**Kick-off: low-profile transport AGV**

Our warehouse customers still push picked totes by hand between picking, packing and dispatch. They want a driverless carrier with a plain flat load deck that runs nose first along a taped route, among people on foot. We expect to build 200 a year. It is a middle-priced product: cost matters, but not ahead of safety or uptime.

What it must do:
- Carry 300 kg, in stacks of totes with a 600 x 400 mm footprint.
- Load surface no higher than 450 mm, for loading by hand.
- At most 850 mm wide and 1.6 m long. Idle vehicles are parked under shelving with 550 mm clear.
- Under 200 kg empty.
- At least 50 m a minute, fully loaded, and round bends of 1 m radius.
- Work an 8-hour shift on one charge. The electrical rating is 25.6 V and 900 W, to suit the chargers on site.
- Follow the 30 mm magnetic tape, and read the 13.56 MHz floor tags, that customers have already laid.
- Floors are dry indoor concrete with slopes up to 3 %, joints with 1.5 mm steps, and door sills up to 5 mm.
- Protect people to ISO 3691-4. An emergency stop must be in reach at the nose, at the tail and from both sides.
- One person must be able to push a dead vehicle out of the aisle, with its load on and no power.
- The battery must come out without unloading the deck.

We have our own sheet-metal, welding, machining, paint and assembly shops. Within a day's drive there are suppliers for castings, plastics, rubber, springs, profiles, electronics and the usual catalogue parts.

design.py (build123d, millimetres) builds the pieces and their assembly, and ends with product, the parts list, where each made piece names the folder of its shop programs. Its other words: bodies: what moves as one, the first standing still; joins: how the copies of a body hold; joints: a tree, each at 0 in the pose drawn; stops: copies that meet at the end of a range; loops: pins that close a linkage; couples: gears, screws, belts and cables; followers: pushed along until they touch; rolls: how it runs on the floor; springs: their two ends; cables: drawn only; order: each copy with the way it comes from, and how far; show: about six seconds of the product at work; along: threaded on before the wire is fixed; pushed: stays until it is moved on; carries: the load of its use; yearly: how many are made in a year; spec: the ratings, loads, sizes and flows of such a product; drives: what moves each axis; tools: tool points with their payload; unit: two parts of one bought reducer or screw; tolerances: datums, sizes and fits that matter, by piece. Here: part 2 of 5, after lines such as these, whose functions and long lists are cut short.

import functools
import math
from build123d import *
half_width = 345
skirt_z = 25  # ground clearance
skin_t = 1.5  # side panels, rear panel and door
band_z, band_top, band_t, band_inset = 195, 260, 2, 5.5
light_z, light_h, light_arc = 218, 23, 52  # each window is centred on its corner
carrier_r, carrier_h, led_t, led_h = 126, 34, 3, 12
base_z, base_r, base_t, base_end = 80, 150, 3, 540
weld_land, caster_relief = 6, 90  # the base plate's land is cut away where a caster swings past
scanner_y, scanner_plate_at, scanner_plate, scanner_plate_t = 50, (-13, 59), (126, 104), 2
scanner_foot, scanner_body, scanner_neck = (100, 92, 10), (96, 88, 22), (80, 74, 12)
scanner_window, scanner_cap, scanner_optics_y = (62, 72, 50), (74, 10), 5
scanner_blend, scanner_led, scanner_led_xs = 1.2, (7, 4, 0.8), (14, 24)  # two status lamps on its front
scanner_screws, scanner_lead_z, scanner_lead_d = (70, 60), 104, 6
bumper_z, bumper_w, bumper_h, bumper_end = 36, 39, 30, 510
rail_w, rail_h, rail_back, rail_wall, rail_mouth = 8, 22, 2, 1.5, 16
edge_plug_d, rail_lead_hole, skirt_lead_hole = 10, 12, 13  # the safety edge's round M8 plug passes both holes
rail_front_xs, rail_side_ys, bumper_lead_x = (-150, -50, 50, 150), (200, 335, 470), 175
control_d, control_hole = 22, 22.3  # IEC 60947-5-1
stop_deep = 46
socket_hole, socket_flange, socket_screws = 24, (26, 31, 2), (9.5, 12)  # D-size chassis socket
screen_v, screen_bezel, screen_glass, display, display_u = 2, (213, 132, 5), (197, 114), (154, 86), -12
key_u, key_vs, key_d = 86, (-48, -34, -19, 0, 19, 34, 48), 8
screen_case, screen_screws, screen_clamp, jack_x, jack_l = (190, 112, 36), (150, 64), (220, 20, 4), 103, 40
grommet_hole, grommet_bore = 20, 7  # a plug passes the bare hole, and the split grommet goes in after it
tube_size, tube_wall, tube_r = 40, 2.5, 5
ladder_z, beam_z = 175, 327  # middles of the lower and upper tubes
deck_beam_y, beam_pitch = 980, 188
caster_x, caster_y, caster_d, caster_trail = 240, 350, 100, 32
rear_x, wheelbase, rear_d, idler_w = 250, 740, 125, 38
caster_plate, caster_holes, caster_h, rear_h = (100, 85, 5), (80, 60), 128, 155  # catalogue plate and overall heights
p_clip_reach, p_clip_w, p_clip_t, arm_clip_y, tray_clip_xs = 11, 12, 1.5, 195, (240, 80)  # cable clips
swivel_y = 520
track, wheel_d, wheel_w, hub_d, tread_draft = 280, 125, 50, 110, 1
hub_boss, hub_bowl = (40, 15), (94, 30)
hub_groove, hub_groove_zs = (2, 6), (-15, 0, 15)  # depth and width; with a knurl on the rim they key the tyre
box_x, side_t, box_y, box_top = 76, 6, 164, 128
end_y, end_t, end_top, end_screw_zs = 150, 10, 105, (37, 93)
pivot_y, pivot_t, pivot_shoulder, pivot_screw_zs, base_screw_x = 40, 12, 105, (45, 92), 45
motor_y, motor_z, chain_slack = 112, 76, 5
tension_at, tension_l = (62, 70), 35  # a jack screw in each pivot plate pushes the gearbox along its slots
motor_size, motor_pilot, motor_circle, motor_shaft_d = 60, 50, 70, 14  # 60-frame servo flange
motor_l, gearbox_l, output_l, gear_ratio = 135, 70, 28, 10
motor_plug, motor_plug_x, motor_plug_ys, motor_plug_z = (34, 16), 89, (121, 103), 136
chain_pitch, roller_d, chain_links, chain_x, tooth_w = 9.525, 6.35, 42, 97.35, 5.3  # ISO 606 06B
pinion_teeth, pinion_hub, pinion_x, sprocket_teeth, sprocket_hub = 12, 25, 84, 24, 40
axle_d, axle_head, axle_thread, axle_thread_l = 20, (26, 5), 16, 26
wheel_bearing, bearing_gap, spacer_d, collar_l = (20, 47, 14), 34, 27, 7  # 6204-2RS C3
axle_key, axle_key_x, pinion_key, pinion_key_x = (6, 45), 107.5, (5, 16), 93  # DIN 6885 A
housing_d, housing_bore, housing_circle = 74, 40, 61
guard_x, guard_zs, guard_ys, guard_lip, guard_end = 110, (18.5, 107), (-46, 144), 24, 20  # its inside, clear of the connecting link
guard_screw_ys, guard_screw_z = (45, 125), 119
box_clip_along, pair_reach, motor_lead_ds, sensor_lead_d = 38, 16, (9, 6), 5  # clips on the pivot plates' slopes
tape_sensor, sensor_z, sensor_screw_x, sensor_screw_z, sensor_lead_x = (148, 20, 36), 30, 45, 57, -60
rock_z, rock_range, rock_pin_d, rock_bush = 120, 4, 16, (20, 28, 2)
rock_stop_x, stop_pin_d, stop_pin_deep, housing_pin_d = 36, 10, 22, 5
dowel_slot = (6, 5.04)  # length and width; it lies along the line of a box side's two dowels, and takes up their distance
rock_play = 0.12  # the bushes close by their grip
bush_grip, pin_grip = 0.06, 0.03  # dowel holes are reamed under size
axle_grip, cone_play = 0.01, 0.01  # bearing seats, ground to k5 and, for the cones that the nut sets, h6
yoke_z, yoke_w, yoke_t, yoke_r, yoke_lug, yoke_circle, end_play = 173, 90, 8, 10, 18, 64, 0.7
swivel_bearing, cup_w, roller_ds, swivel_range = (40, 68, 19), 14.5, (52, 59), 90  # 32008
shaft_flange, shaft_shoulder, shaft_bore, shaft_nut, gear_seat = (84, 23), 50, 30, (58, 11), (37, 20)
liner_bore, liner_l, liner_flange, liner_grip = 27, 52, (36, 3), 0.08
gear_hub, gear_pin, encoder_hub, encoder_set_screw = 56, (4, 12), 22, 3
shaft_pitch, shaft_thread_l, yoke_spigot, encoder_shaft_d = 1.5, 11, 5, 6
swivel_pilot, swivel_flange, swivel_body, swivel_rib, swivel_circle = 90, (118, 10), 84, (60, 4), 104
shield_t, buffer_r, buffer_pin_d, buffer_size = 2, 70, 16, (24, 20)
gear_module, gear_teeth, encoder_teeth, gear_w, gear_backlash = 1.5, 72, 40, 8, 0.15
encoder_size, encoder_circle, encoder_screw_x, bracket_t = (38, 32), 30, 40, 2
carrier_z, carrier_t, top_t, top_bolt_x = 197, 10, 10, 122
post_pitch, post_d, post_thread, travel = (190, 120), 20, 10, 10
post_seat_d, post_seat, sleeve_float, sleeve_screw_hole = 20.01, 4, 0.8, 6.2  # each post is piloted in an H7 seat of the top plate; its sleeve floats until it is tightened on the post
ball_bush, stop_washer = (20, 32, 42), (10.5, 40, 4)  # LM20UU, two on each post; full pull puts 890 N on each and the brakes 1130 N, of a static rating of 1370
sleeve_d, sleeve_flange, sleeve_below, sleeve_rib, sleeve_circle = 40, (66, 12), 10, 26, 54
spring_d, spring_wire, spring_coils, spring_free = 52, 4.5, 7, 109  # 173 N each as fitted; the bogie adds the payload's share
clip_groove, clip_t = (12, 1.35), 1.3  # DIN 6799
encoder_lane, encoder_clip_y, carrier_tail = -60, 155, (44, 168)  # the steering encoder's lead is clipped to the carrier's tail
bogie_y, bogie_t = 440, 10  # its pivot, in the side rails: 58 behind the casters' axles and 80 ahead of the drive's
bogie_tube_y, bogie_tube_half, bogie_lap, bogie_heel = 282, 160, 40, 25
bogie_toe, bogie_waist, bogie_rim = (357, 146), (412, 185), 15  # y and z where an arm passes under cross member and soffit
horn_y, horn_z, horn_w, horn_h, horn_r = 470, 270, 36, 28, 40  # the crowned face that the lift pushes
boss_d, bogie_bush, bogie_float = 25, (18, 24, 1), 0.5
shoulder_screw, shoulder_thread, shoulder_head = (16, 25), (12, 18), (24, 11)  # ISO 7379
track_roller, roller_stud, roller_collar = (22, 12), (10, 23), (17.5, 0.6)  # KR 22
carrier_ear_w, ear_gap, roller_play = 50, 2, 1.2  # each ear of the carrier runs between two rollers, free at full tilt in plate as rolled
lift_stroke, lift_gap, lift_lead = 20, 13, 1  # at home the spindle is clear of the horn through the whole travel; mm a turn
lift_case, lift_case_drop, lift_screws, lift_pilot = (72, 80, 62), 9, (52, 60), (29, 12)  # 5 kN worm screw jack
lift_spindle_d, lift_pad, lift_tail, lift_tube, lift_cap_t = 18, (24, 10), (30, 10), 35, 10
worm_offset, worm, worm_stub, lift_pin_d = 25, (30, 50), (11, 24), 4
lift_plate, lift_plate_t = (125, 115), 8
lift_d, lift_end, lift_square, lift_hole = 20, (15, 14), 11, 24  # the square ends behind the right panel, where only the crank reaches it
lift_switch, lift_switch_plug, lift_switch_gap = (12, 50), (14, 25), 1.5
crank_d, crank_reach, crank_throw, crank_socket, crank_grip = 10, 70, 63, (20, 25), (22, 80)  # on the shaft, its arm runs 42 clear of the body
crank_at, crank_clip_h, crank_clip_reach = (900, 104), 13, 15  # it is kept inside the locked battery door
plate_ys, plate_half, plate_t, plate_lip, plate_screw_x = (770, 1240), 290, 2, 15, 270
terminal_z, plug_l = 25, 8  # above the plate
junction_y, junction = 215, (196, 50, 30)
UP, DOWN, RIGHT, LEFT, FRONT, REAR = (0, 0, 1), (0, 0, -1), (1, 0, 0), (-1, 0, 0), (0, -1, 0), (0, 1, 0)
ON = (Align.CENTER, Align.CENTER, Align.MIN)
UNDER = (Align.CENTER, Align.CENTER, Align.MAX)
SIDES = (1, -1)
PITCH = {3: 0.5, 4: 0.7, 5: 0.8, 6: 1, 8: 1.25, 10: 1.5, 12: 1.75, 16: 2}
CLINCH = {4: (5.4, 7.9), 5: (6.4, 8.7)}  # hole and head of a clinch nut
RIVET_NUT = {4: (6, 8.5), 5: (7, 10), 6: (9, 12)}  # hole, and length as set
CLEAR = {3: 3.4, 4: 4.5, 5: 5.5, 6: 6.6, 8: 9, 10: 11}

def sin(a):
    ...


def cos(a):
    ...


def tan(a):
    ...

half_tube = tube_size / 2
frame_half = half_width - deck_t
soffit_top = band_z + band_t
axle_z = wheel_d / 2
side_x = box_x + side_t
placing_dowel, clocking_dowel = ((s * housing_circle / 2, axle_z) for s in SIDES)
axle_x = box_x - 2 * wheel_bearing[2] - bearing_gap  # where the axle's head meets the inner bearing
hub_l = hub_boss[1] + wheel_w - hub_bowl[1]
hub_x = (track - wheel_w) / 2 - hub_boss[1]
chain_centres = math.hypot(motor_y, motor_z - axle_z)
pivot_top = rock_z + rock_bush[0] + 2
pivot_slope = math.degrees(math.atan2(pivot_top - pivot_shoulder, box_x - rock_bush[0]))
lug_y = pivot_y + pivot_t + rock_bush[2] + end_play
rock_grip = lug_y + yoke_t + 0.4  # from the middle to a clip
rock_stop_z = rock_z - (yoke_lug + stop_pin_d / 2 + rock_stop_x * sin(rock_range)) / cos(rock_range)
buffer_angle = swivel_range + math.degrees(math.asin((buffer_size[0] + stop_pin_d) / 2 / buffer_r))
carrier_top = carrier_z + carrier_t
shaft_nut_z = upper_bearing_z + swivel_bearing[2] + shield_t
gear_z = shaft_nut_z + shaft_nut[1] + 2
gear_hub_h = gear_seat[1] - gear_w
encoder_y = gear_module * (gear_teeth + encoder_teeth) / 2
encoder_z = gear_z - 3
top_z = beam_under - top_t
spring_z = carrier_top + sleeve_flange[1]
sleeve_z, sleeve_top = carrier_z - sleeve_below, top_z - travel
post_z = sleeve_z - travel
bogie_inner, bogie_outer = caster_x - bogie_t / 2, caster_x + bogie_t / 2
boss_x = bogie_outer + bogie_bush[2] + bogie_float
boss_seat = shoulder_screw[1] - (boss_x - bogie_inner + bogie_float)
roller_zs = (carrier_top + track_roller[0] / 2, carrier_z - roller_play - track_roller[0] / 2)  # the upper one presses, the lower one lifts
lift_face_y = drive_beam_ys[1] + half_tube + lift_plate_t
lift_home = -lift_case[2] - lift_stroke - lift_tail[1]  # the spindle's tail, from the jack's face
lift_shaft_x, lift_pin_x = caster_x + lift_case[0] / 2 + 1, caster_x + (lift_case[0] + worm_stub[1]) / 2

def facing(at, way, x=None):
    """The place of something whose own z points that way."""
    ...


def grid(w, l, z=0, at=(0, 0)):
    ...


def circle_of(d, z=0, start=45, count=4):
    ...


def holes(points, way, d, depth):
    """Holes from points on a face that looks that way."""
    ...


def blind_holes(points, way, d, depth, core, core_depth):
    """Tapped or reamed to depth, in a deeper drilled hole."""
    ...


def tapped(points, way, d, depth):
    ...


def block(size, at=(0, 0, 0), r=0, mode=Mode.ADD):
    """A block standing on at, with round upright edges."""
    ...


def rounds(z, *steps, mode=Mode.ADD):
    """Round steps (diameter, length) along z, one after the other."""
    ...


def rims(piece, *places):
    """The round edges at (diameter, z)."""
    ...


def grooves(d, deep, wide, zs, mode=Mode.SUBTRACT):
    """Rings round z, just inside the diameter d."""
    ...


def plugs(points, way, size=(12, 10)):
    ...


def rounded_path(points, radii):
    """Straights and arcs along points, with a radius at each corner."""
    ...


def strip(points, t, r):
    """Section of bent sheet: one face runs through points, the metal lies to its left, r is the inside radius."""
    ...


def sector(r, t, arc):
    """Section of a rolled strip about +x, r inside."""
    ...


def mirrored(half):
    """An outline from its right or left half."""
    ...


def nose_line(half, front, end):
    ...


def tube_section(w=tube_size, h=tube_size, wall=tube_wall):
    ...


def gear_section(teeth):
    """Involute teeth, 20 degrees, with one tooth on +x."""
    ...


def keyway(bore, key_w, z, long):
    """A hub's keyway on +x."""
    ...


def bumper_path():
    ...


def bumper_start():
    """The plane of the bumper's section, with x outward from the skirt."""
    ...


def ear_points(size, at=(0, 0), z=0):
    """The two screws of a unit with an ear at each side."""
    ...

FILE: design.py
# ---------------------------------------------------------------- drive box
def gearbox_screw_points():
    return [(motor_y + y, motor_z + z) for y, z, _ in circle_of(motor_circle)]


def housing_points(start, count=4):
    return [(y, axle_z + z) for y, z, _ in circle_of(housing_circle, start=start, count=count)]


def pivot_screw_points():
    return [(s * (pivot_y + pivot_t / 2), z) for s in SIDES for z in pivot_screw_zs]


def end_screw_points():
    return [(s * (end_y + end_t / 2), z) for s in SIDES for z in end_screw_zs]


def make_box_side():
    """x runs toward its own motor, y up from the floor. One dowel places it on the axle housing; the other, in a slot, clocks it."""
    with BuildPart() as side:
        with BuildSketch():
            with Locations((0, (skirt_z + box_top) / 2)):
                RectangleRounded(2 * box_y, box_top - skirt_z, 4)
            with Locations((0, axle_z)):
                Circle(wheel_bearing[1] / 2 - 2.5, mode=Mode.SUBTRACT)
            with Locations((motor_y, motor_z)):
                SlotCenterToCenter(chain_slack, motor_pilot + 0.3, mode=Mode.SUBTRACT)
            with Locations(*gearbox_screw_points()):
                SlotCenterToCenter(chain_slack, CLEAR[5], mode=Mode.SUBTRACT)
            with Locations((-motor_y, motor_z)):
                RectangleRounded(motor_size + 6, motor_size + 4, 4, mode=Mode.SUBTRACT)
            with Locations(clocking_dowel):
                SlotOverall(*dowel_slot, mode=Mode.SUBTRACT)
        extrude(amount=side_t)
        holes(housing_points(45) + pivot_screw_points(), DOWN, CLEAR[6], side_t)
        holes(end_screw_points(), DOWN, CLEAR[5], side_t)
        holes([placing_dowel], DOWN, housing_pin_d, side_t)
        holes([(y, guard_screw_z) for y in guard_screw_ys], DOWN, 4, side_t)
    return side.part


def make_box_end():
    with BuildPart() as end:
        block((2 * box_x, end_top - skirt_z, end_t), (0, (end_top + skirt_z) / 2, 0))
        block((2 * sensor_screw_x - 24, end_top - skirt_z - 30, end_t), (0, (end_top + skirt_z) / 2, 0), 10, Mode.SUBTRACT)
        holes([(s * sensor_screw_x, sensor_screw_z) for s in SIDES], DOWN, 4, end_t)
        for s in SIDES:
            tapped([(s * box_x, z, end_t / 2) for z in end_screw_zs], (s, 0, 0), 5, 12)
    return end.part


def on_slope(side, along, out=0):
    """x and z of a point so far up a pivot plate's slope, and so far off it."""
    return side * (box_x - along * cos(pivot_slope) + out * sin(pivot_slope)), pivot_shoulder + along * sin(pivot_slope) + out * cos(pivot_slope)


def make_pivot_plate():
    with BuildPart() as plate:
        with BuildSketch() as outline:
            Polygon(*mirrored([(box_x, skirt_z), (box_x, pivot_shoulder), (rock_bush[0], pivot_top)]), align=None)
            fillet(outline.vertices().group_by(Axis.Y)[-1], 20)
            with Locations((0, axle_z - 3)):
                RectangleRounded(60, 38, 12, mode=Mode.SUBTRACT)
        extrude(amount=pivot_t)
        holes([(0, rock_z)], DOWN, rock_bush[0], pivot_t)
        holes([(s * rock_stop_x, rock_stop_z) for s in SIDES], DOWN, stop_pin_d - pin_grip, pivot_t)
        for s in SIDES:
            tapped([(s * box_x, z, pivot_t / 2) for z in pivot_screw_zs], (s, 0, 0), 6, 13)
            tapped([(*on_slope(s, box_clip_along), pivot_t / 2)], (s * sin(pivot_slope), cos(pivot_slope), 0), 5, 10)
        holes([tension_at], DOWN, 6, pivot_t)
        tapped([(s * base_screw_x, skirt_z, pivot_t / 2) for s in SIDES], FRONT, 5, 10)
    return plate.part


def make_box_base():
    with BuildPart() as base:
        block((2 * side_x, 2 * (end_y + end_t), bracket_t), r=4)
        holes(grid(2 * base_screw_x, 2 * pivot_y + pivot_t), DOWN, CLEAR[5], bracket_t)
    return base.part


def make_axle_housing():
    seat = (wheel_bearing[1] + 0.01, box_x - axle_x + 0.25)  # H7: the outer rings slide in by hand, between this shoulder and the box side
    with BuildPart() as housing:
        rounds(-box_x, (housing_d, 2 * box_x))
        rounds(-box_x, seat, (housing_bore, 2 * (box_x - seat[1])), seat, mode=Mode.SUBTRACT)
        chamfer(rims(housing, *[(d, s * box_x) for d in (housing_d, wheel_bearing[1]) for s in SIDES]), 0.5)
        for s in SIDES:
            tapped(circle_of(housing_circle, s * box_x), (0, 0, s), 6, 13)
            blind_holes(circle_of(housing_circle, s * box_x, 0, 2), (0, 0, s), housing_pin_d - pin_grip, 11, housing_pin_d - 0.2, 11.5)
    return housing.part


def make_axle():
    seat, shoulder, relief = box_x - axle_x, hub_x + hub_l - 2 - axle_x, 2 * PITCH[axle_thread]
    key_w, key_l = axle_key
    with BuildPart() as axle:
        rounds(-axle_head[1], axle_head, (axle_d + axle_grip, seat), (axle_d - 0.02, shoulder - seat), (axle_thread - 3, relief), (axle_thread, axle_thread_l - relief))
        chamfer(rims(axle, (axle_thread, shoulder + axle_thread_l)), 1.5)
        chamfer(rims(axle, (axle_d, shoulder), (axle_head[0], -axle_head[1])), 0.5)
        with BuildSketch(Plane((axle_d / 2 - key_w / 2 - 0.5, 0, axle_key_x - axle_x), x_dir=UP, z_dir=RIGHT)):
            SlotOverall(key_l, key_w)
        extrude(amount=key_w, mode=Mode.SUBTRACT)
    return axle.part


def spacer(long):
    with BuildPart() as ring:
        rounds(0, (spacer_d, long))
        rounds(0, (axle_d + 0.2, long), mode=Mode.SUBTRACT)
        chamfer(ring.edges().filter_by(GeomType.CIRCLE), 0.3)
    return ring.part


def make_bearing_spacer():
    return spacer(bearing_gap)


def make_axle_collar():
    return spacer(collar_l)


def make_wheel_hub():
    face = hub_boss[1] + wheel_w
    with BuildPart() as hub:
        rounds(0, hub_boss, (hub_d, wheel_w))
        rounds(0, (axle_d, hub_l), hub_bowl, mode=Mode.SUBTRACT)
        chamfer(rims(hub, (axle_d, 0), (hub_boss[0], 0), (hub_bowl[0], face)), 0.8)
        fillet(rims(hub, (hub_bowl[0], hub_l)), 3)
        grooves(hub_d, *hub_groove, [face - wheel_w / 2 + z for z in hub_groove_zs])
        keyway(axle_d, axle_key[0], 0, hub_l)
    return hub.part


def make_tyre():
    edge = (wheel_d - wheel_w * tan(tread_draft)) / 2
    with BuildPart() as tyre:
        with BuildSketch(Plane.XZ) as section:
            Polygon((hub_d / 2, -wheel_w / 2), (edge, -wheel_w / 2), (wheel_d / 2, 0), (edge, wheel_w / 2), (hub_d / 2, wheel_w / 2), align=None)
            fillet(section.vertices().group_by(Axis.X)[1], 2)
        revolve(axis=Axis.Z)
        grooves(hub_d, *hub_groove, hub_groove_zs, Mode.ADD)
    return tyre.part


def make_chain_guard():
    """About the box side's outer face, from the floor. It shuts the chain off from tyre and floor, and comes off after the wheel, with the drive lifted."""
    (low, roof), (near, far), wide, relief = guard_zs, guard_ys, guard_x - side_x, 2 * skin_t
    with BuildPart() as guard:
        with BuildSketch(Plane.XZ.offset(-near - relief)):  # roof, wall and lip
            add(strip([(0, box_top), (0, roof), (wide, roof), (wide, low), (wide - guard_lip, low)], skin_t, skin_t))
        extrude(amount=near - far + 2 * relief)
        with BuildSketch(Plane.XY.offset(low + relief)):  # ends
            add(strip([(wide - guard_end, far), (wide, far), (wide, near), (wide - guard_end, near)], skin_t, skin_t))
        extrude(amount=roof - low - 2 * relief)
        holes([(wide, 0, axle_z)], LEFT, hub_boss[0] + 4, skin_t)
        holes([(0, y, guard_screw_z) for y in guard_screw_ys], LEFT, CLEAR[4], skin_t)
    return guard.part


def make_debris_plate():
    w, deep, high = tape_sensor
    with BuildPart() as plate:
        with BuildSketch(Plane.YZ):
            add(strip([(-deep - 4 * skin_t, 0), (0, 0), (0, high + 8)], skin_t, skin_t))
        extrude(amount=w / 2, both=True)
        with Locations((0, end_y + end_t, 0)):  # about the swivel's axis: its corners swing no wider than the sensor's, clear of the casters
            Cylinder(math.hypot(w / 2, end_y + end_t + skin_t + deep), 2 * high, align=ON, mode=Mode.INTERSECT)
        with BuildSketch(Plane.XZ):
            with Locations(*[(s * sensor_screw_x, sensor_screw_z - sensor_z + 2 * skin_t) for s in SIDES]):
                SlotCenterToCenter(4, CLEAR[4], rotation=90)
        extrude(amount=skin_t, mode=Mode.SUBTRACT)
    return plate.part


# ---------------------------------------------------------------- rocking pin and swivel
def make_rock_bush():
    d, flange, flange_t = rock_bush
    with BuildPart() as bush:
        rounds(-pivot_t, (d + bush_grip, pivot_t), (flange, flange_t))
        rounds(-pivot_t, (rock_pin_d, pivot_t + flange_t), mode=Mode.SUBTRACT)
        chamfer(rims(bush, (d, -pivot_t), (rock_pin_d, -pivot_t), (rock_pin_d, flange_t)), 0.5)
    return bush.part


def make_rock_pin():
    d, end = rock_pin_d - rock_play, rock_grip + clip_groove[1] + 4
    with BuildPart() as pin:
        rounds(-end, (d, 4), clip_groove, (d, 2 * rock_grip), clip_groove, (d, 4))
        chamfer(rims(pin, (d, end), (d, -end)), 1)
    return pin.part


def make_yoke():
    outer, low = lug_y + yoke_t, rock_z - yoke_lug - yoke_z
    with BuildPart() as yoke:
        with BuildSketch(Plane.YZ):
            add(strip(mirrored([(outer, low), (outer, 0)]), yoke_t, yoke_r))
        extrude(amount=yoke_w / 2, both=True)
        holes([(0, 0, 0)], UP, swivel_bearing[0] + 0.2, yoke_t)
        holes(circle_of(yoke_circle), UP, CLEAR[8], yoke_t)
        holes([(yoke_circle / 2, 0, 0)], UP, housing_pin_d, yoke_t)
        holes([(0, outer, rock_z - yoke_z)], REAR, rock_pin_d, 2 * outer)
    return yoke.part


def make_swivel_shaft():
    d, spigot, relief = swivel_bearing[0], yoke_spigot, 2 * shaft_pitch
    shoulder, seat_top, thread_top = carrier_z - yoke_z, gear_z - shaft_thread_l - relief - yoke_z, gear_z - yoke_z
    top = thread_top + gear_seat[1]
    with BuildPart() as shaft:
        rounds(-spigot, (d - 0.1, spigot), shaft_flange, (shaft_shoulder, shoulder - shaft_flange[1]), (d - cone_play, seat_top - shoulder),
               (d - 2.4, relief), (d, shaft_thread_l), (gear_seat[0] - 0.04, gear_seat[1]))
        rounds(-spigot, (shaft_bore, top + spigot), mode=Mode.SUBTRACT)
        chamfer(rims(shaft, (d, thread_top)), 1)
        chamfer(rims(shaft, (d - 0.1, -spigot), (gear_seat[0], top), (shaft_bore, top), (shaft_bore, -spigot), (shaft_flange[0], 0), shaft_flange), 1)
        tapped(circle_of(yoke_circle), DOWN, 8, 14)
        blind_holes([(yoke_circle / 2, 0, 0)], DOWN, housing_pin_d - pin_grip, 9, housing_pin_d - 0.2, 9.5)
        holes([(gear_seat[0] / 2, 0, thread_top + gear_hub_h / 2)], RIGHT, gear_pin[0], gear_seat[0] / 2)
        blind_holes([(0, -shaft_flange[0] / 2, shaft_flange[1] / 2)], FRONT, stop_pin_d - pin_grip, stop_pin_deep + 1, stop_pin_d - 0.2, stop_pin_deep + 1.5)
    return shaft.part


def make_cable_liner():
    """One goes into each end of the swivel shaft, so that the leads touch only smooth plastic."""
    with BuildPart() as liner:
        rounds(-liner_l, (shaft_bore + liner_grip, liner_l), liner_flange)
        rounds(-liner_l, (liner_bore, liner_l + liner_flange[1]), mode=Mode.SUBTRACT)
        fillet(rims(liner, (liner_bore, liner_flange[1])), liner_flange[1])
        chamfer(rims(liner, (shaft_bore + liner_grip, -liner_l), (liner_bore, -liner_l)), 0.5)
    return liner.part


def make_swivel_housing():
    """The two cups stand back to back against its rib."""
    seat, top = swivel_bearing[1] - 0.02, shaft_nut_z + 1 - carrier_z  # N7
    with BuildPart() as housing:
        rounds(0, (swivel_pilot, carrier_t), swivel_flange, (swivel_body, top - carrier_t - swivel_flange[1]))
        rounds(0, (seat, swivel_bearing[2]), swivel_rib, (seat, top), mode=Mode.SUBTRACT)
        chamfer(rims(housing, (swivel_pilot, 0), (seat, 0), (seat, top), (swivel_body, top), (swivel_flange[0], carrier_t + swivel_flange[1])), 0.8)
        holes(circle_of(swivel_circle, carrier_t), DOWN, CLEAR[6], swivel_flange[1])
    return housing.part


def make_grease_shield():
    with BuildPart() as shield:
        rounds(0, (swivel_bearing[1] - 1.2, shield_t))
        rounds(0, (swivel_bearing[0] + 0.3, shield_t), mode=Mode.SUBTRACT)
    return shield.part


def gear(teeth, bore, hub, cross_hole):
    with BuildPart() as wheel:
        rounds(0, (hub, gear_hub_h))
        with BuildSketch(Plane.XY.offset(gear_hub_h)):
            add(gear_section(teeth))
        extrude(amount=gear_w)
        rounds(0, (bore, gear_seat[1]), mode=Mode.SUBTRACT)
        chamfer(rims(wheel, (bore, 0)), 0.5)
        holes([(hub / 2, 0, gear_hub_h / 2)], RIGHT, cross_hole, hub / 2)
    return wheel.part


def make_swivel_gear():
    """Pinned to the shaft, as the yoke is dowelled to it, so that straight ahead is always the same tooth."""
    return gear(gear_teeth, gear_seat[0], gear_hub, gear_pin[0])


def make_encoder_gear():
    """Its set screw has a metal thread, and bears on the flat of the encoder's shaft."""
    return gear(encoder_teeth, encoder_shaft_d, encoder_hub, encoder_set_screw)


def make_encoder_bracket():
    high, half = encoder_z - carrier_top, encoder_size[0] / 2 + 10
    with BuildPart() as bracket:
        with BuildSketch(Plane.XZ):
            add(strip(mirrored([(-encoder_screw_x - 8, 0), (-half, 0), (-half, high)]), bracket_t, bracket_t))
        extrude(amount=encoder_size[0] / 2 + 3, both=True)
        holes([(0, 0, high)], DOWN, 20.2, bracket_t)
        holes(circle_of(encoder_circle, high, 90, 2), DOWN, CLEAR[3], bracket_t)
        with BuildSketch():
            with Locations(*[(s * encoder_screw_x, 0) for s in SIDES]):
                SlotCenterToCenter(2, CLEAR[4], rotation=90)  # to set the gears' mesh
        extrude(amount=bracket_t, mode=Mode.SUBTRACT)
    return bracket.part


# ---------------------------------------------------------------- suspension
def buffer_points(z=0):
    return [(s * buffer_r * sin(buffer_angle), -buffer_r * cos(buffer_angle), z) for s in SIDES]


def sleeve_screw_points(z=0):
    return [(x + u, y + v, z) for x, y, _ in grid(*post_pitch) for u, v, _ in circle_of(sleeve_circle)]


def make_carrier():
    x, y = ((pitch + sleeve_flange[0]) / 2 + 3 for pitch in post_pitch)
    with BuildPart() as carrier:
        with BuildSketch() as plan:
            Polygon(*mirrored([(x, -y), (x, y), (encoder_screw_x + 32, y), (encoder_screw_x + 12, encoder_y + 24)]), align=None)
            fillet(plan.vertices(), 12)
            RectangleRounded(2 * (bogie_inner - ear_gap), carrier_ear_w, 6)
            RectangleRounded(*carrier_tail, 6, align=(Align.CENTER, Align.MIN))
            fillet([v for v in plan.vertices() if abs(abs(v.X) - x) < 0.001 and abs(v.Y) < carrier_ear_w], 12)
            Circle(swivel_pilot / 2 + 0.15, mode=Mode.SUBTRACT)
        extrude(amount=carrier_t)
        holes(grid(*post_pitch), DOWN, sleeve_d + sleeve_float, carrier_t)
        holes(sleeve_screw_points(), DOWN, sleeve_screw_hole, carrier_t)
        holes([(p_clip_reach, encoder_clip_y, 0)], DOWN, 5, carrier_t)
        holes(buffer_points(), DOWN, buffer_pin_d - pin_grip, carrier_t)
        holes(circle_of(swivel_circle), DOWN, 6, carrier_t)
        holes([(s * encoder_screw_x, encoder_y, 0) for s in SIDES], DOWN, 4, carrier_t)
    return carrier.part

def make_sleeve():
    """About the underside of its flange. It holds a ball bush at each end, against its rib; its ends are the stops, and it guides the spring."""
    low, high, seat = sleeve_z - carrier_top, sleeve_top - carrier_top, (ball_bush[1] + 0.03, ball_bush[2])
    with BuildPart() as sleeve:
        rounds(low, (sleeve_d, -low), sleeve_flange, (sleeve_d, high - sleeve_flange[1]))
        rounds(low, seat, (sleeve_rib, high - low - 2 * seat[1]), seat, mode=Mode.SUBTRACT)
        chamfer(rims(sleeve, *[(d, z) for d in (sleeve_d, seat[0]) for z in (low, high)]), 0.5)
        holes(circle_of(sleeve_circle), DOWN, 5, sleeve_flange[1])
    return sleeve.part


def make_post():
    """Hardened and ground shafting, h6, tapped in both ends."""
    long = top_z + post_seat - post_z
    with BuildPart() as post:
        rounds(0, (post_d, long))
        chamfer(rims(post, (post_d, 0), (post_d, long)), 1)
        tapped([(0, 0, 0)], DOWN, post_thread, 18)
        tapped([(0, 0, long)], UP, post_thread, 18 + post_seat)
    return post.part


def make_stop_washer():
    return make_ring(*stop_washer)


def make_spring():
    with BuildPart() as spring:
        rounds(0, (spring_d, top_z - spring_z))
        rounds(0, (spring_d - 2 * spring_wire, top_z - spring_z), mode=Mode.SUBTRACT)
    return spring.part


def make_top_plate():
    with BuildPart() as plate:
        with BuildSketch():
            RectangleRounded(2 * top_bolt_x + 32, beam_pitch + 32, 10)
            with Locations(*[(0, s * (beam_pitch / 2 + 16)) for s in SIDES]):
                RectangleRounded(post_pitch[0] - spring_d - 8, 110, 20, mode=Mode.SUBTRACT)
            Circle(32, mode=Mode.SUBTRACT)
        extrude(amount=top_t)
        holes(grid(*post_pitch), DOWN, CLEAR[post_thread], top_t)
        holes(grid(*post_pitch), DOWN, post_seat_d, post_seat)
        holes(grid(2 * top_bolt_x, beam_pitch), DOWN, 10, top_t)
    return plate.part


# ---------------------------------------------------------------- bogie
def make_bogie_boss():
    """Welded through a side rail and dressed flush outside; z = 0 is its inner end, where the pivot screw's shoulder is seated."""
    long = frame_half - boss_x
    with BuildPart() as boss:
        rounds(-long, (boss_d - 0.1, long))
        holes([(0, 0, 0)], UP, shoulder_screw[0], boss_seat)
        chamfer(rims(boss, (boss_d - 0.1, 0), (boss_d - 0.1, -long), (shoulder_screw[0], 0)), 0.5)
        tapped([(0, 0, -boss_seat)], UP, shoulder_thread[0], shoulder_thread[1] + 4)
    return boss.part


def make_bogie_pad():
    """About its caster, x outward. A tab reaches over the bogie's tube, and a heel back to the pivot."""
    x, y, heel = caster_plate[0] / 2, caster_plate[1] / 2, bogie_y - caster_y + weld_land
    tube_end, tab = bogie_tube_half - caster_x, bogie_tube_half - bogie_lap - caster_x
    tab_rear, tab_front = (bogie_tube_y - caster_y + s * (half_tube + weld_land) for s in SIDES)
    with BuildPart() as plate:
        with BuildSketch() as plan:
            Polygon((x, -y), (x, y), (bogie_heel, heel), (-bogie_heel, heel), (-x, y), (-x, 0), (tab, tab_rear), (tab, tab_front), (tube_end + 2 * weld_land, tab_front), (0, -y), align=None)
            fillet(plan.vertices(), 6)
        extrude(amount=bogie_t)
        holes(grid(*caster_holes), DOWN, 8, bogie_t)
    return plate.part


def make_bogie_tube():
    """Makes both sides tilt as one, so the vehicle doesn't roll on its casters."""
    with BuildPart() as tube:
        extrude(tube_section(), amount=bogie_tube_half, both=True)
    return tube.part


def make_bogie_arm():
    """x runs aft and y up from the floor. Both arms are alike; the lift pushes the right one's horn."""
    foot, tail = caster_h + bogie_t, swivel_y + bogie_rim
    crown_y, horn_low, horn_top = horn_y - horn_r + math.sqrt(horn_r ** 2 - (horn_h / 2) ** 2), horn_z - horn_h / 2, horn_z + horn_h / 2
    with BuildPart() as arm:
        with BuildSketch() as outline:
            with BuildLine():
                Polyline((crown_y, horn_top), (horn_y - horn_w, horn_top), bogie_waist, bogie_toe, (bogie_toe[0], foot), (bogie_y, foot),
                         (tail, roller_zs[1] - 1.5 * bogie_rim), (tail, roller_zs[0] + bogie_rim), (crown_y, roller_zs[0] + bogie_rim), (crown_y, horn_low))
                ThreePointArc((crown_y, horn_low), (horn_y, horn_z), (crown_y, horn_top))
            make_face()
            fillet([v for v in outline.vertices() if bogie_toe[1] < v.Y < horn_low], 12)
        extrude(amount=bogie_t)
        holes([(bogie_y, ladder_z)], DOWN, bogie_bush[0], bogie_t)
        holes([(swivel_y, z) for z in roller_zs], DOWN, roller_stud[0], bogie_t)
    return arm.part


# ---------------------------------------------------------------- drive lift, about the jack's face; z runs along its spindle and y up
def lift_screw_points(z=0):
    return grid(*lift_screws, z, (0, -lift_case_drop))


def make_lift_bracket():
    """Welded across the corner behind the right upright and the rear drive beam."""
    with BuildPart() as bracket:
        block((*lift_plate, lift_plate_t), ((lift_plate[0] - lift_case[0]) / 2 - 4, (lift_plate[1] - lift_case[1]) / 2 - lift_case_drop - 4, 0), 8)
        holes([(0, 0, 0)], DOWN, lift_pilot[0] + 0.4, lift_plate_t)
        holes(lift_screw_points(), DOWN, CLEAR[8], lift_plate_t)
    return bracket.part


def make_lift_shaft():
    """About its inner end, which is pinned on the jack's worm; the crank fits the square."""
    long = frame_half - 1 - lift_shaft_x
    shoulder = long - lift_end[1]
    with BuildPart() as shaft:
        rounds(0, (lift_d, shoulder), lift_end)
        chamfer(rims(shaft, (lift_d, 0), (lift_end[0], long)), 1)
        with Locations((0, 0, shoulder)), PolarLocations(lift_square, 4):
            Box(lift_square, lift_d, lift_end[1], align=ON, mode=Mode.SUBTRACT)
        blind_holes([(0, 0, 0)], DOWN, *worm_stub, worm_stub[0] - 0.2, worm_stub[1] + 0.5)
        holes([(lift_d / 2, 0, lift_pin_x - lift_shaft_x)], RIGHT, lift_pin_d, lift_d)
    return shaft.part


def make_lift_jack():
    with BuildPart() as case:
        block(lift_case, (0, -lift_case_drop, -lift_case[2]), 4)
        rounds(0, lift_pilot)
        block((lift_tube, lift_tube, lift_stroke + lift_tail[1] + lift_cap_t), (0, 0, lift_home - lift_cap_t), 2)
        block((lift_tail[0] + 0.2, lift_tail[0] + 0.2, lift_stroke + lift_tail[1]), (0, 0, lift_home), mode=Mode.SUBTRACT)
        rounds(lift_home - lift_cap_t, (lift_switch[0], lift_cap_t), (lift_spindle_d + 0.1, lift_pilot[1] - lift_home), mode=Mode.SUBTRACT)
        holes([(worm[1] / 2 + 0.1, -worm_offset, -lift_case[2] / 2)], RIGHT, worm[0] + 0.2, worm[1] + 0.2)
        holes([(lift_case[0] / 2, -worm_offset, -lift_case[2] / 2)], RIGHT, worm_stub[0] + 0.1, lift_case[0] / 2)
        holes(lift_screw_points(), UP, 8, 15)
    return case.part


def make_lift_spindle():
    tip = lift_face_y - horn_y - lift_gap
    with BuildPart() as spindle:
        block((lift_tail[0], *lift_tail), (0, 0, lift_home))
        rounds(lift_home, (lift_spindle_d, tip - lift_pad[1] - lift_home), lift_pad)
        chamfer(rims(spindle, (lift_pad[0], tip)), 1)
    return spindle.part


def make_lift_worm():
    """About its middle."""
    end = lift_case[0] / 2 + worm_stub[1]
    with BuildPart() as shaft:
        rounds(-worm[1] / 2, worm, (worm_stub[0] - 0.03, end - worm[1] / 2))
        chamfer(rims(shaft, (worm_stub[0], end)), 0.5)
        holes([(worm_stub[0] / 2, 0, lift_pin_x - caster_x)], RIGHT, lift_pin_d, worm_stub[0])
    return shaft.part


def make_lift_switch():
    """About its sensing face, which sees the spindle's tail only at home."""
    with BuildPart() as switch:
        rounds(0, lift_switch, lift_switch_plug)
    return switch.part


def make_lift_crank():
    """About the mouth of its socket; the throw runs along x."""
    grip_z = crank_reach + 2 * crank_d
    with BuildPart() as crank:
        with BuildSketch():
            Circle(crank_d / 2)
        sweep(path=Wire(rounded_path([(0, 0, 0), (0, 0, crank_reach), (crank_throw, 0, crank_reach), (crank_throw, 0, grip_z)], [1.5 * crank_d] * 2)))
        rounds(0, crank_socket)
        block((lift_square + 0.2, lift_square + 0.2, lift_end[1] + 1), mode=Mode.SUBTRACT)
        with Locations((crank_throw, 0, 0)):
            rounds(grip_z, crank_grip)
        fillet(crank.faces().sort_by(Axis.Z)[-1].edges(), 6)
    return crank.part


def make_crank_clip():
    """About its stud, with the crank's rod along y."""
    with BuildPart() as clip:
        with BuildSketch(Plane.XZ):
            with Locations((crank_clip_reach, 0)):
                Rectangle(crank_clip_reach + p_clip_w / 2, p_clip_t, align=(Align.MAX, Align.MIN))
                Rectangle(3 * p_clip_t, crank_clip_h, align=(Align.CENTER, Align.MIN))
            with Locations((crank_clip_reach, crank_clip_h)):
                Circle(p_clip_t + crank_d / 2)
                Circle(crank_d / 2, mode=Mode.SUBTRACT)
                Rectangle(crank_d - 0.8, crank_d, align=(Align.CENTER, Align.MIN), mode=Mode.SUBTRACT)
        extrude(amount=p_clip_w / 2, both=True)
        holes([(0, 0, 0)], DOWN, CLEAR[5], p_clip_t)
    return clip.part


# ---------------------------------------------------------------- standard parts
def hexagon(af, z, high, mode=Mode.ADD):
    with BuildSketch(Plane.XY.offset(z), mode=Mode.PRIVATE) as plan:
        RegularPolygon(af / 2, 6, major_radius=False)
    extrude(plan.sketch, amount=high, mode=mode)


@functools.cache
def make_cap_screw(d, long):
    head, key = {3: (5.5, 2.5), 4: (7, 3), 5: (8.5, 4), 6: (10, 5), 8: (13, 6), 10: (16, 8)}[d]
    with BuildPart() as screw:
        rounds(-long, (d, long), (head, d))
        hexagon(key, 0.45 * d, d, Mode.SUBTRACT)
    return screw.part


@functools.cache
def make_button_screw(d, long):
    head, key = {3: (5.7, 2), 4: (7.6, 2.5), 5: (9.5, 3), 6: (10.5, 4), 10: (17.5, 6)}[d]
    with BuildPart() as screw:
        rounds(-long, (d, long), (head, 0.55 * d))
        fillet(rims(screw, (head, 0.55 * d)), 0.45 * d)
        hexagon(key, 0.2 * d, d, Mode.SUBTRACT)
    return screw.part


@functools.cache
def make_countersunk_screw(d, long):
    with BuildPart() as screw:
        rounds(-long, (d, long))
        Cone(d / 2, 1.12 * d, 0.62 * d, align=UNDER)
        hexagon({3: 2, 4: 2.5}[d], -0.4 * d, d, Mode.SUBTRACT)
    return screw.part


@functools.cache
def make_set_screw(d, long):
    with BuildPart() as screw:
        rounds(-long, (d, long))
        chamfer(rims(screw, (d, -long)), 0.12 * d)
        hexagon(d / 2, -2.3, 2.3, Mode.SUBTRACT)
    return screw.part


def make_hex_bolt(d, long, af, head):
    with BuildPart() as bolt:
        rounds(-long, (d, long))
        hexagon(af, 0, head)
    return bolt.part


def make_thumb_screw():
    with BuildPart() as screw:
        rounds(-8, (4, 8), (8, 6), (16, 3.5))
        chamfer(rims(screw, (16, 6), (16, 9.5)), 0.4)
    return screw.part


def make_nut(d, af, high, collar=0):
    with BuildPart() as nut:
        hexagon(af, 0, high)
        if collar:
            rounds(high, (af - 1.5, collar))
        rounds(0, (d, high + collar), mode=Mode.SUBTRACT)
    return nut.part


def make_ring(bore, outside, high):
    """Washers, standoffs and plain rings."""
    with BuildPart() as ring:
        rounds(0, (outside, high))
        rounds(0, (bore, high), mode=Mode.SUBTRACT)
    return ring.part


def make_pin(d, long):
    with BuildPart() as pin:
        rounds(0, (d, long))
        chamfer(pin.edges().filter_by(GeomType.CIRCLE), d / 10)
    return pin.part


def make_bogie_bush():
    d, flange, flange_t = bogie_bush
    with BuildPart() as bush:
        rounds(-bogie_t, (d + bush_grip, bogie_t), (flange, flange_t))
        rounds(-bogie_t, (shoulder_screw[0] + 0.1, bogie_t + flange_t), mode=Mode.SUBTRACT)
        chamfer(rims(bush, (d, -bogie_t)), 0.5)
    return bush.part


def make_shoulder_screw():
    d, long = shoulder_screw
    with BuildPart() as screw:
        rounds(-long - shoulder_thread[1], shoulder_thread, (d - 0.03, long), shoulder_head)
        chamfer(rims(screw, (d, -long), shoulder_head), 0.5)
        hexagon(8, shoulder_head[1] - 6, 6, Mode.SUBTRACT)
    return screw.part


def make_roller_stud():
    """About the face of its collar."""
    with BuildPart() as stud:
        rounds(-roller_stud[1], roller_stud, roller_collar, (roller_stud[0] + 3, track_roller[1]), roller_collar)
        chamfer(rims(stud, (roller_stud[0], -roller_stud[1])), 0.6)
        hexagon(5, track_roller[1] - 4, 6, Mode.SUBTRACT)
    return stud.part


def make_roller():
    with BuildPart() as ring:
        rounds(roller_collar[1] + 0.05, (track_roller[0], track_roller[1] - 0.1))
        chamfer(ring.edges().filter_by(GeomType.CIRCLE), 0.3)
        rounds(roller_collar[1], (roller_stud[0] + 3.1, track_roller[1]), mode=Mode.SUBTRACT)
    return ring.part


def make_edge_guard(long, grip, wall):
    """About the middle of the sheet's edge, with the sheet toward +y."""
    with BuildPart() as guard:
        with BuildSketch(Plane.YZ):
            with Locations((-wall, 0)):
                RectangleRounded(grip + wall, plate_t + 2 * wall, 0.9 * wall, align=(Align.MIN, Align.CENTER))
            Rectangle(grip, plate_t, align=(Align.MIN, Align.CENTER), mode=Mode.SUBTRACT)
        extrude(amount=long / 2, both=True)
    return guard.part


def make_weld_stud():
    with BuildPart() as stud:
        rounds(0, (4.5, 0.8), (3, 9.2))
    return stud.part


def make_clinch_nut(d):
    with BuildPart() as nut:
        rounds(-0.9, (CLINCH[d][0], 0.9), (CLINCH[d][1], 2))
        rounds(-0.9, (d, 2.9), mode=Mode.SUBTRACT)
    return nut.part


def make_rivet_nut(d):
    hole, long = RIVET_NUT[d]
    with BuildPart() as nut:
        rounds(-long, (hole, long))
        rounds(-long, (d, long - tube_wall), (hole - 1.2, tube_wall), mode=Mode.SUBTRACT)
    return nut.part


def make_p_clip(d, reach=p_clip_reach):
    """About its screw, with the cable along y."""
    with BuildPart() as clip:
        with BuildSketch(Plane.XZ):
            with Locations((reach, 0)):
                Rectangle(reach + p_clip_w / 2, p_clip_t, align=(Align.MAX, Align.MIN))
            with Locations((reach, p_clip_t + d / 2)):
                Circle(p_clip_t + d / 2)
                Circle(d / 2, mode=Mode.SUBTRACT)
        extrude(amount=p_clip_w / 2, both=True)
        holes([(0, 0, 0)], DOWN, CLEAR[5], p_clip_t)
    return clip.part


def make_wing_nut():
    with BuildPart() as nut:
        Cone(5, 4, 6.5, align=ON)
        with BuildSketch(Plane.XZ):
            Polygon((3.5, 2), (4.6, 2), (12.5, 11.5), (8.5, 13), (3.5, 6.5), align=None)
            mirror(about=Plane.YZ)
        extrude(amount=1, both=True)
        rounds(0, (5, 6.5), mode=Mode.SUBTRACT)
    return nut.part


def make_e_clip():
    with BuildPart() as clip:
        rounds(0, (23, clip_t))
        rounds(0, (clip_groove[0], clip_t), mode=Mode.SUBTRACT)
        block((12, 10.2, clip_t), (6, 0, 0), mode=Mode.SUBTRACT)
    return clip.part


def make_key(w, long):
    with BuildPart() as key:
        with BuildSketch():
            SlotOverall(long, w)
        extrude(amount=w)
    return key.part


def make_shaft_nut():
    d, high = shaft_nut
    with BuildPart() as nut:
        rounds(0, (d, high))
        chamfer(rims(nut, (d, 0)), 3.9)
        rounds(0, (swivel_bearing[0], high), mode=Mode.SUBTRACT)
        with PolarLocations(d / 2, 4):
            Box(5, 6, high, align=ON, mode=Mode.SUBTRACT)
    return nut.part


def make_bearing_cone():
    """With its rollers, from their small end."""
    with BuildPart() as cone:
        Cone(roller_ds[0] / 2 - 0.05, roller_ds[1] / 2 - 0.05, cup_w, align=ON)
        rounds(cup_w, (roller_ds[0] + 1, swivel_bearing[2] - cup_w))
        rounds(0, (swivel_bearing[0], swivel_bearing[2]), mode=Mode.SUBTRACT)
    return cone.part


def make_bearing_cup():
    with BuildPart() as cup:
        rounds(0, (swivel_bearing[1], cup_w))
        Cone(roller_ds[0] / 2, roller_ds[1] / 2, cup_w, align=ON, mode=Mode.SUBTRACT)
    return cup.part


def make_grommet(hole, sheet_t):
    with BuildPart() as grommet:
        rounds(-sheet_t - 1.5, (hole + 1.6, 1.5), (hole, sheet_t), (hole + 4, 1.5))
        rounds(-sheet_t - 1.5, (grommet_bore, sheet_t + 3), mode=Mode.SUBTRACT)
        block((hole, 0.2, sheet_t + 3), (hole / 2, 0, -sheet_t - 1.5), mode=Mode.SUBTRACT)
    return grommet.part


# ---------------------------------------------------------------- bought drive parts
def flange_reliefs(z, long):
    """Room for a key behind each corner of a 60-frame flange."""
    with Locations((0, 0, z)), PolarLocations(motor_circle / 2 + 5, 4, 45):
        Box(20, 30, long, align=ON, mode=Mode.SUBTRACT)


def make_gearbox():
    """About its output face."""
    with BuildPart() as case:
        block((motor_size, motor_size, gearbox_l), (0, 0, -gearbox_l), 3)
        flange_reliefs(12 - gearbox_l, gearbox_l - 24)
        rounds(0, (motor_pilot, 3))
        rounds(-gearbox_l, (motor_pilot, 3.5), (26.2, 32.5), (motor_shaft_d + 6.2, gearbox_l - 33), mode=Mode.SUBTRACT)
        holes(circle_of(motor_circle), UP, 5, 12)
        holes(circle_of(motor_circle, -gearbox_l), DOWN, 5, 12)
    return case.part


def make_gearbox_output():
    key_w, key_l = pinion_key
    shoulder = pinion_x - box_x
    with BuildPart() as shaft:
        rounds(-28, (motor_shaft_d + 6, 28 + shoulder), (motor_shaft_d, output_l - shoulder))
        chamfer(rims(shaft, (motor_shaft_d, output_l)), 0.5)
        rounds(-28, (8.2, 6), mode=Mode.SUBTRACT)
        with BuildSketch(Plane((motor_shaft_d / 2 - key_w / 2 - 0.5, 0, pinion_key_x - box_x), x_dir=UP, z_dir=RIGHT)):
            SlotOverall(key_l, key_w)
        extrude(amount=key_w, mode=Mode.SUBTRACT)
    return shaft.part


def make_gearbox_input():
    with BuildPart() as hub:
        rounds(3.1 - gearbox_l, (26, 32.8), (8, gearbox_l - 59))
        rounds(3.1 - gearbox_l, (motor_shaft_d, 28), mode=Mode.SUBTRACT)
        keyway(motor_shaft_d, pinion_key[0], 3.1 - gearbox_l, 28)
    return hub.part


def make_servo():
    """About its flange; y is up."""
    with BuildPart() as case:
        block((motor_size, motor_size, motor_l), (0, 0, -motor_l), 3)
        flange_reliefs(-motor_l, motor_l - 7)
        rounds(0, (motor_pilot, 3))
        rounds(-100, (motor_shaft_d + 0.2, 20), (29, 62), (motor_shaft_d + 0.2, 21), mode=Mode.SUBTRACT)
        holes(circle_of(motor_circle), UP, CLEAR[5], 7)
        with Locations((0, motor_size / 2, gearbox_l - box_x - motor_plug_x)):  # angled plugs for power and brake, and for the encoder
            Box(motor_plug[0], motor_plug_z - motor_z + 7 - motor_size / 2, motor_plug[1], align=(Align.CENTER, Align.MIN, Align.MAX))
    return case.part


def make_servo_rotor():
    key_w, key_l = pinion_key
    with BuildPart() as shaft:
        rounds(-99.9, (motor_shaft_d, 20.9), (28, 60), (motor_shaft_d, 49))
        chamfer(rims(shaft, (motor_shaft_d, 30)), 0.5)
        with BuildSketch(Plane((motor_shaft_d / 2 - 3, 0, 19), x_dir=UP, z_dir=RIGHT)):
            SlotOverall(key_l, key_w)
        extrude(amount=key_w)
    return shaft.part


def pitch_r(teeth):
    return chain_pitch / 2 / sin(180 / teeth)


def make_sprocket(teeth, bore, hub, hub_from, key_w, set_screw=0):
    """About the chain's middle plane, with a roller seat on +x."""
    seat = roller_d / 2 + 0.03
    with BuildPart() as sprocket:
        with BuildSketch():
            Circle(pitch_r(teeth) + 2.4)
            with PolarLocations(pitch_r(teeth), teeth):
                Circle(seat, mode=Mode.SUBTRACT)
                Polygon(*[(v, u) for u, v in mirrored([(seat * cos(30), -seat * sin(30)), (seat * cos(30) + 5 * sin(30), 5 * cos(30) - seat * sin(30))])][::-1], align=None, mode=Mode.SUBTRACT)
        extrude(amount=tooth_w / 2, both=True)
        rounds(hub_from - chain_x, (hub, chain_x - hub_from))
        rounds(hub_from - chain_x, (bore, output_l), mode=Mode.SUBTRACT)
        keyway(bore, key_w, hub_from - chain_x, output_l)
        if set_screw:
            holes([(0, hub / 2, hub_from - chain_x + set_screw)], REAR, set_screw, hub / 2)
    return sprocket.part


def chain_rollers():
    """The rollers' centres, with the wheel's sprocket at the origin and the pinion on +x."""
    big, small = pitch_r(sprocket_teeth), pitch_r(pinion_teeth)
    leave = math.degrees(math.acos((big - small) / chain_centres))
    wrap_big, run, wrap_small = (180 - leave) / 360 * sprocket_teeth, chain_centres * sin(leave) / chain_pitch, leave / 360 * pinion_teeth
    upper = []
    for k in range(chain_links // 2 + 1):
        left, along = chain_links // 2 - k, (k - wrap_big) / (chain_links / 2 - wrap_big - wrap_small)
        if k <= wrap_big:
            upper.append((-big * cos(k * 360 / sprocket_teeth), big * sin(k * 360 / sprocket_teeth)))
        elif left <= wrap_small:
            upper.append((chain_centres + small * cos(left * 360 / pinion_teeth), small * sin(left * 360 / pinion_teeth)))
        else:
            upper.append((big * cos(leave) + along * run * chain_pitch * sin(leave), big * sin(leave) - along * run * chain_pitch * cos(leave)))
    return [*upper, *[(x, -y) for x, y in upper[-2:0:-1]]]


def make_chain():
    inner, outer = tooth_w / 2 + 0.2, 5.5
    with BuildPart() as chain:
        with BuildSketch(Plane.XY.offset(inner), Plane.XY.offset(-outer)):
            with BuildLine():
                Polyline(*chain_rollers(), close=True)
            path = make_face(mode=Mode.PRIVATE)
            offset(path, amount=4.1)
            add(offset(path, amount=-4.1, kind=Kind.INTERSECTION, mode=Mode.PRIVATE), mode=Mode.SUBTRACT)
        extrude(amount=outer - inner)
        with Locations(*chain_rollers()):
            Cylinder(roller_d / 2, 2 * inner)
            Cylinder(1.6, 2 * outer + 1.5)
    return chain.part


def make_encoder():
    d, long = encoder_size
    with BuildPart() as case:
        rounds(-long, (d, long), (20, bracket_t))
        rounds(-15, (encoder_shaft_d + 0.1, 15 + bracket_t), mode=Mode.SUBTRACT)
        holes(circle_of(encoder_circle, 0, 90, 2), UP, 3, 7)
        plugs([(0, d / 2 - 2, -20)], REAR)
    return case.part


def make_encoder_shaft():
    with BuildPart() as shaft:
        rounds(-14.9, (encoder_shaft_d - 0.02, 14.9 + gear_z + gear_seat[1] - encoder_z))
        block((1, 6, gear_seat[1]), (3, 0, gear_z - encoder_z + 2), mode=Mode.SUBTRACT)
    return shaft.part


def make_tape_sensor():
    with BuildPart() as sensor:
        block(tape_sensor, r=2)
        holes([(s * sensor_screw_x, -tape_sensor[1] / 2, sensor_screw_z - sensor_z) for s in SIDES], FRONT, CLEAR[4], tape_sensor[1])
        plugs([(sensor_lead_x, 0, tape_sensor[2])], UP)
    return sensor.part


# ---------------------------------------------------------------- casters, about the middle of their top face
def caster_top():
    block(caster_plate, (0, 0, -caster_plate[2]), 8)
    holes(grid(*caster_holes), UP, CLEAR[8], caster_plate[2])


def caster_legs(top, wheel_y, wheel_z):
    for s in SIDES:
        with BuildSketch(Plane.YZ.offset(s * (idler_w / 2 + 3)), mode=Mode.PRIVATE) as leg:
            Polygon((-26, top), (wheel_y - 13, wheel_z - 14), (wheel_y + 13, wheel_z - 14), (max(26, wheel_y + 4), top), align=None)
            fillet(leg.vertices().group_by(Axis.Y)[0], 9)
        extrude(leg.sketch, amount=2, both=True)
    with Locations(facing((0, wheel_y, wheel_z), RIGHT)):
        Cylinder(6, idler_w + 10)
        Cylinder(9, idler_w + 18)
        Cylinder(9.5, idler_w + 2, mode=Mode.SUBTRACT)
        Cylinder(6, idler_w + 2)


def make_caster_plate():
    with BuildPart() as plate:
        caster_top()
        rounds(-caster_plate[2] - 20, (24, 3), (14, 9), (64, 8))
    return plate.part


def make_caster_fork():
    crown_z, crown_t = -caster_plate[2] - 16.9, 8.8
    with BuildPart() as fork:
        rounds(crown_z, (66, crown_t))
        block((idler_w + 10, 36, 5), (0, 18, crown_z))
        caster_legs(crown_z, caster_trail, caster_d / 2 - caster_h)
        rounds(crown_z, (14.2, crown_t), mode=Mode.SUBTRACT)
    return fork.part


def make_rear_fork():
    with BuildPart() as fork:
        caster_top()
        caster_legs(-caster_plate[2], 0, rear_d / 2 - rear_h)
    return fork.part


def make_idler_wheel(d):
    with BuildPart() as wheel:
        rounds(-idler_w / 2, (d, idler_w))
        fillet(wheel.edges().filter_by(GeomType.CIRCLE), 5)
        for z in (-idler_w / 2, idler_w / 2 - 10):
            rounds(z, (d - 30, 10), mode=Mode.SUBTRACT)
        rounds(-idler_w / 2 - 0.9, (34, idler_w + 1.8))
        rounds(-idler_w / 2 - 0.9, (12.1, idler_w + 1.8), mode=Mode.SUBTRACT)
    return wheel.part


# ---------------------------------------------------------------- bought parts of the nose
def make_safety_edge():
    bulb, barb = bumper_w - bumper_h / 2, rail_w - rail_wall
    with BuildPart() as edge:
        with BuildSketch(bumper_start()):
            with Locations((bulb, 0)):
                Circle(bumper_h / 2)
            Polygon(*[(v, u) for u, v in mirrored([(rail_mouth / 2 - 0.5, barb - 2), (rail_mouth / 2 + 0.7, barb), (rail_mouth / 2, barb), (rail_mouth / 2, rail_w),
                                                   (rail_h / 2 + 1, rail_w), (rail_h / 2 + 1, bulb)])][::-1], align=None)
        sweep(path=bumper_path())
        inner = Wire(rounded_path(nose_line(half_width, 0, bumper_end - 4), [base_r] * 2))
        with BuildSketch(bumper_start().offset(-4)):  # the switching chamber
            with Locations((bulb, 0)):
                Circle(bumper_h / 2 - 3)
        sweep(path=inner, mode=Mode.SUBTRACT)
        with Locations(facing((bumper_lead_x, -barb, 0), REAR)):  # the lead's moulded grommet
            Cylinder(rail_lead_hole / 2 - 0.2, barb + base_t + 3, align=ON)
        holes([(bumper_lead_x, base_t + 3, 0)], REAR, 4, bulb + base_t + 3)
    return edge.part


def make_scanner_foot():
    with BuildPart() as foot:
        block(scanner_foot, r=20)
        fillet(foot.faces().sort_by(Axis.Z)[-1].edges(), 1.5)
        holes(grid(*scanner_screws), DOWN, 4, 8)
    return foot.part


def make_scanner_body():
    neck_z = scanner_foot[2] + scanner_body[2]
    window_z = neck_z + scanner_neck[2]
    with BuildPart() as body:
        block(scanner_body, (0, 0, scanner_foot[2]), 18)
        fillet(body.faces().sort_by(Axis.Z)[-1].edges(), 3)
        block(scanner_neck, (0, scanner_optics_y / 2, neck_z), 14)
        fillet(body.faces().sort_by(Axis.Z)[-1].edges(), 4)
        fillet(body.faces().filter_by(Plane.XY).filter_by_position(Axis.Z, neck_z, neck_z)[0].inner_wires()[0].edges(), scanner_blend)
        with BuildSketch(Plane.XZ.offset(scanner_body[1] / 2)):
            with Locations(*[(x, scanner_foot[2] + scanner_body[2] / 2 - 2) for x in scanner_led_xs]):
                SlotOverall(*scanner_led[:2])
        extrude(amount=scanner_led[2])
        plugs([(0, scanner_body[1] / 2, scanner_lead_z - base_z - scanner_plate_t)], REAR)
    return body.part


def make_scanner_window():
    low, high, tall = scanner_window
    with BuildPart() as window:
        Cone(low / 2, high / 2, tall, align=ON)
    return window.part


def make_scanner_cap():
    with BuildPart() as cap:
        rounds(0, scanner_cap)
        fillet(rims(cap, scanner_cap), 3)
    return cap.part


def make_led_strip():
    with BuildPart() as leds:
        extrude(sector(carrier_r + band_t, led_t, light_arc), amount=led_h / 2, both=True)
    return leds.part


def make_screen_case():
    with BuildPart() as case:
        block(screen_bezel, r=14)
        chamfer(case.faces().sort_by(Axis.Z)[-1].edges(), 2.5)
        block((*screen_glass, 2), (0, 0, screen_bezel[2] - 2), 7, Mode.SUBTRACT)
        block(screen_case, (0, 0, -screen_case[2]), 3)
        holes(grid(*screen_screws, -screen_case[2]), DOWN, 4, 9)
        plugs([(0, 0, -screen_case[2])], DOWN, (24, 10))
    return case.part


def make_screen_front():
    with BuildPart() as front:
        block((*screen_glass, 1.5), r=7)
        block((*display, 1.5), (display_u, 0, 0), mode=Mode.SUBTRACT)
        holes([(key_u, v, 0) for v in key_vs], DOWN, key_d, 1.5)
    return front.part


def make_display():
    with BuildPart() as glass:
        block((*display, 1.2))
    return glass.part


def make_screen_key():
    with BuildPart() as key:
        rounds(0, (key_d, 2))
        rounds(1.6, (key_d - 3.5, 0.4), mode=Mode.SUBTRACT)
    return key.part


def control_barrel(deep):
    """The M22 x 1 barrel and the contacts behind it."""
    rounds(-deep, (control_d - 3, deep - 16), (control_d, 16))


def make_push_button():
    with BuildPart() as button:
        control_barrel(40)
        rounds(0, (25, 2.5))
        chamfer(rims(button, (25, 2.5)), 1.5)
        rounds(1.5, (18, 1), mode=Mode.SUBTRACT)
        rounds(1.5, (15.5, 2))
    return button.part


def make_stop_body():
    with BuildPart() as body:
        control_barrel(stop_deep)
        rounds(0, (26, 4), (16, 8))
    return body.part


def make_stop_head():
    with BuildPart() as head:
        rounds(12, (30, 11))
        fillet(rims(head, (30, 23)), 7)
    return head.part


def make_selector_body():
    with BuildPart() as body:
        control_barrel(44)
        rounds(0, (27, 9))
        chamfer(rims(body, (27, 9)), 2)
    return body.part


def make_selector_key():
    with BuildPart() as key:
        with BuildSketch(Plane.XZ) as bow:
            Polygon(*mirrored([(5, 9), (5, 12), (12, 16), (12, 30)]), align=None)
            fillet(bow.vertices().group_by(Axis.Y)[-1], 8)
        extrude(amount=2.5, both=True)
    return key.part


def make_panel_socket():
    w, h, t = socket_flange
    screws = [(-s * socket_screws[0], s * socket_screws[1], t) for s in SIDES]
    with BuildPart() as socket:
        block(socket_flange, r=3)
        rounds(-26, (socket_hole - 0.4, 26))
        rounds(t, (18, 1))
        with Locations(*screws):
            CounterSinkHole(1.6, 3.36, t, 90)
    return socket.part


def make_socket_cap(tether=0):
    z = socket_flange[2] + 1
    with BuildPart() as cap:
        rounds(z, (19, 3))
        fillet(rims(cap, (19, z + 3)), 1.5)
        if tether:
            block((7, tether, 2), (0, tether / 2, z), 3)
    return cap.part


def with_ears(size):
    """A unit's case, with an ear for an M4 screw at each side."""
    block(size, r=3)
    block((size[0] + 30, 16, 3), r=4)
    holes(ear_points(size), DOWN, CLEAR[4], 3)


def make_junction_box():
    with BuildPart() as box:
        with_ears(junction)
        plugs([(28 * k, 0, junction[2]) for k in range(-3, 4)], UP)
        plugs([(x, junction[1] / 2, junction[2] / 2) for x in (-85, -62, 0)], REAR)
        with Locations(facing((25, junction[1] / 2, junction[2] / 2), REAR)):
            rounds(0, (edge_plug_d, plug_l))
        plugs([(s * 85, -junction[1] / 2, light_z - soffit_top) for s in SIDES], FRONT)
    return box.part
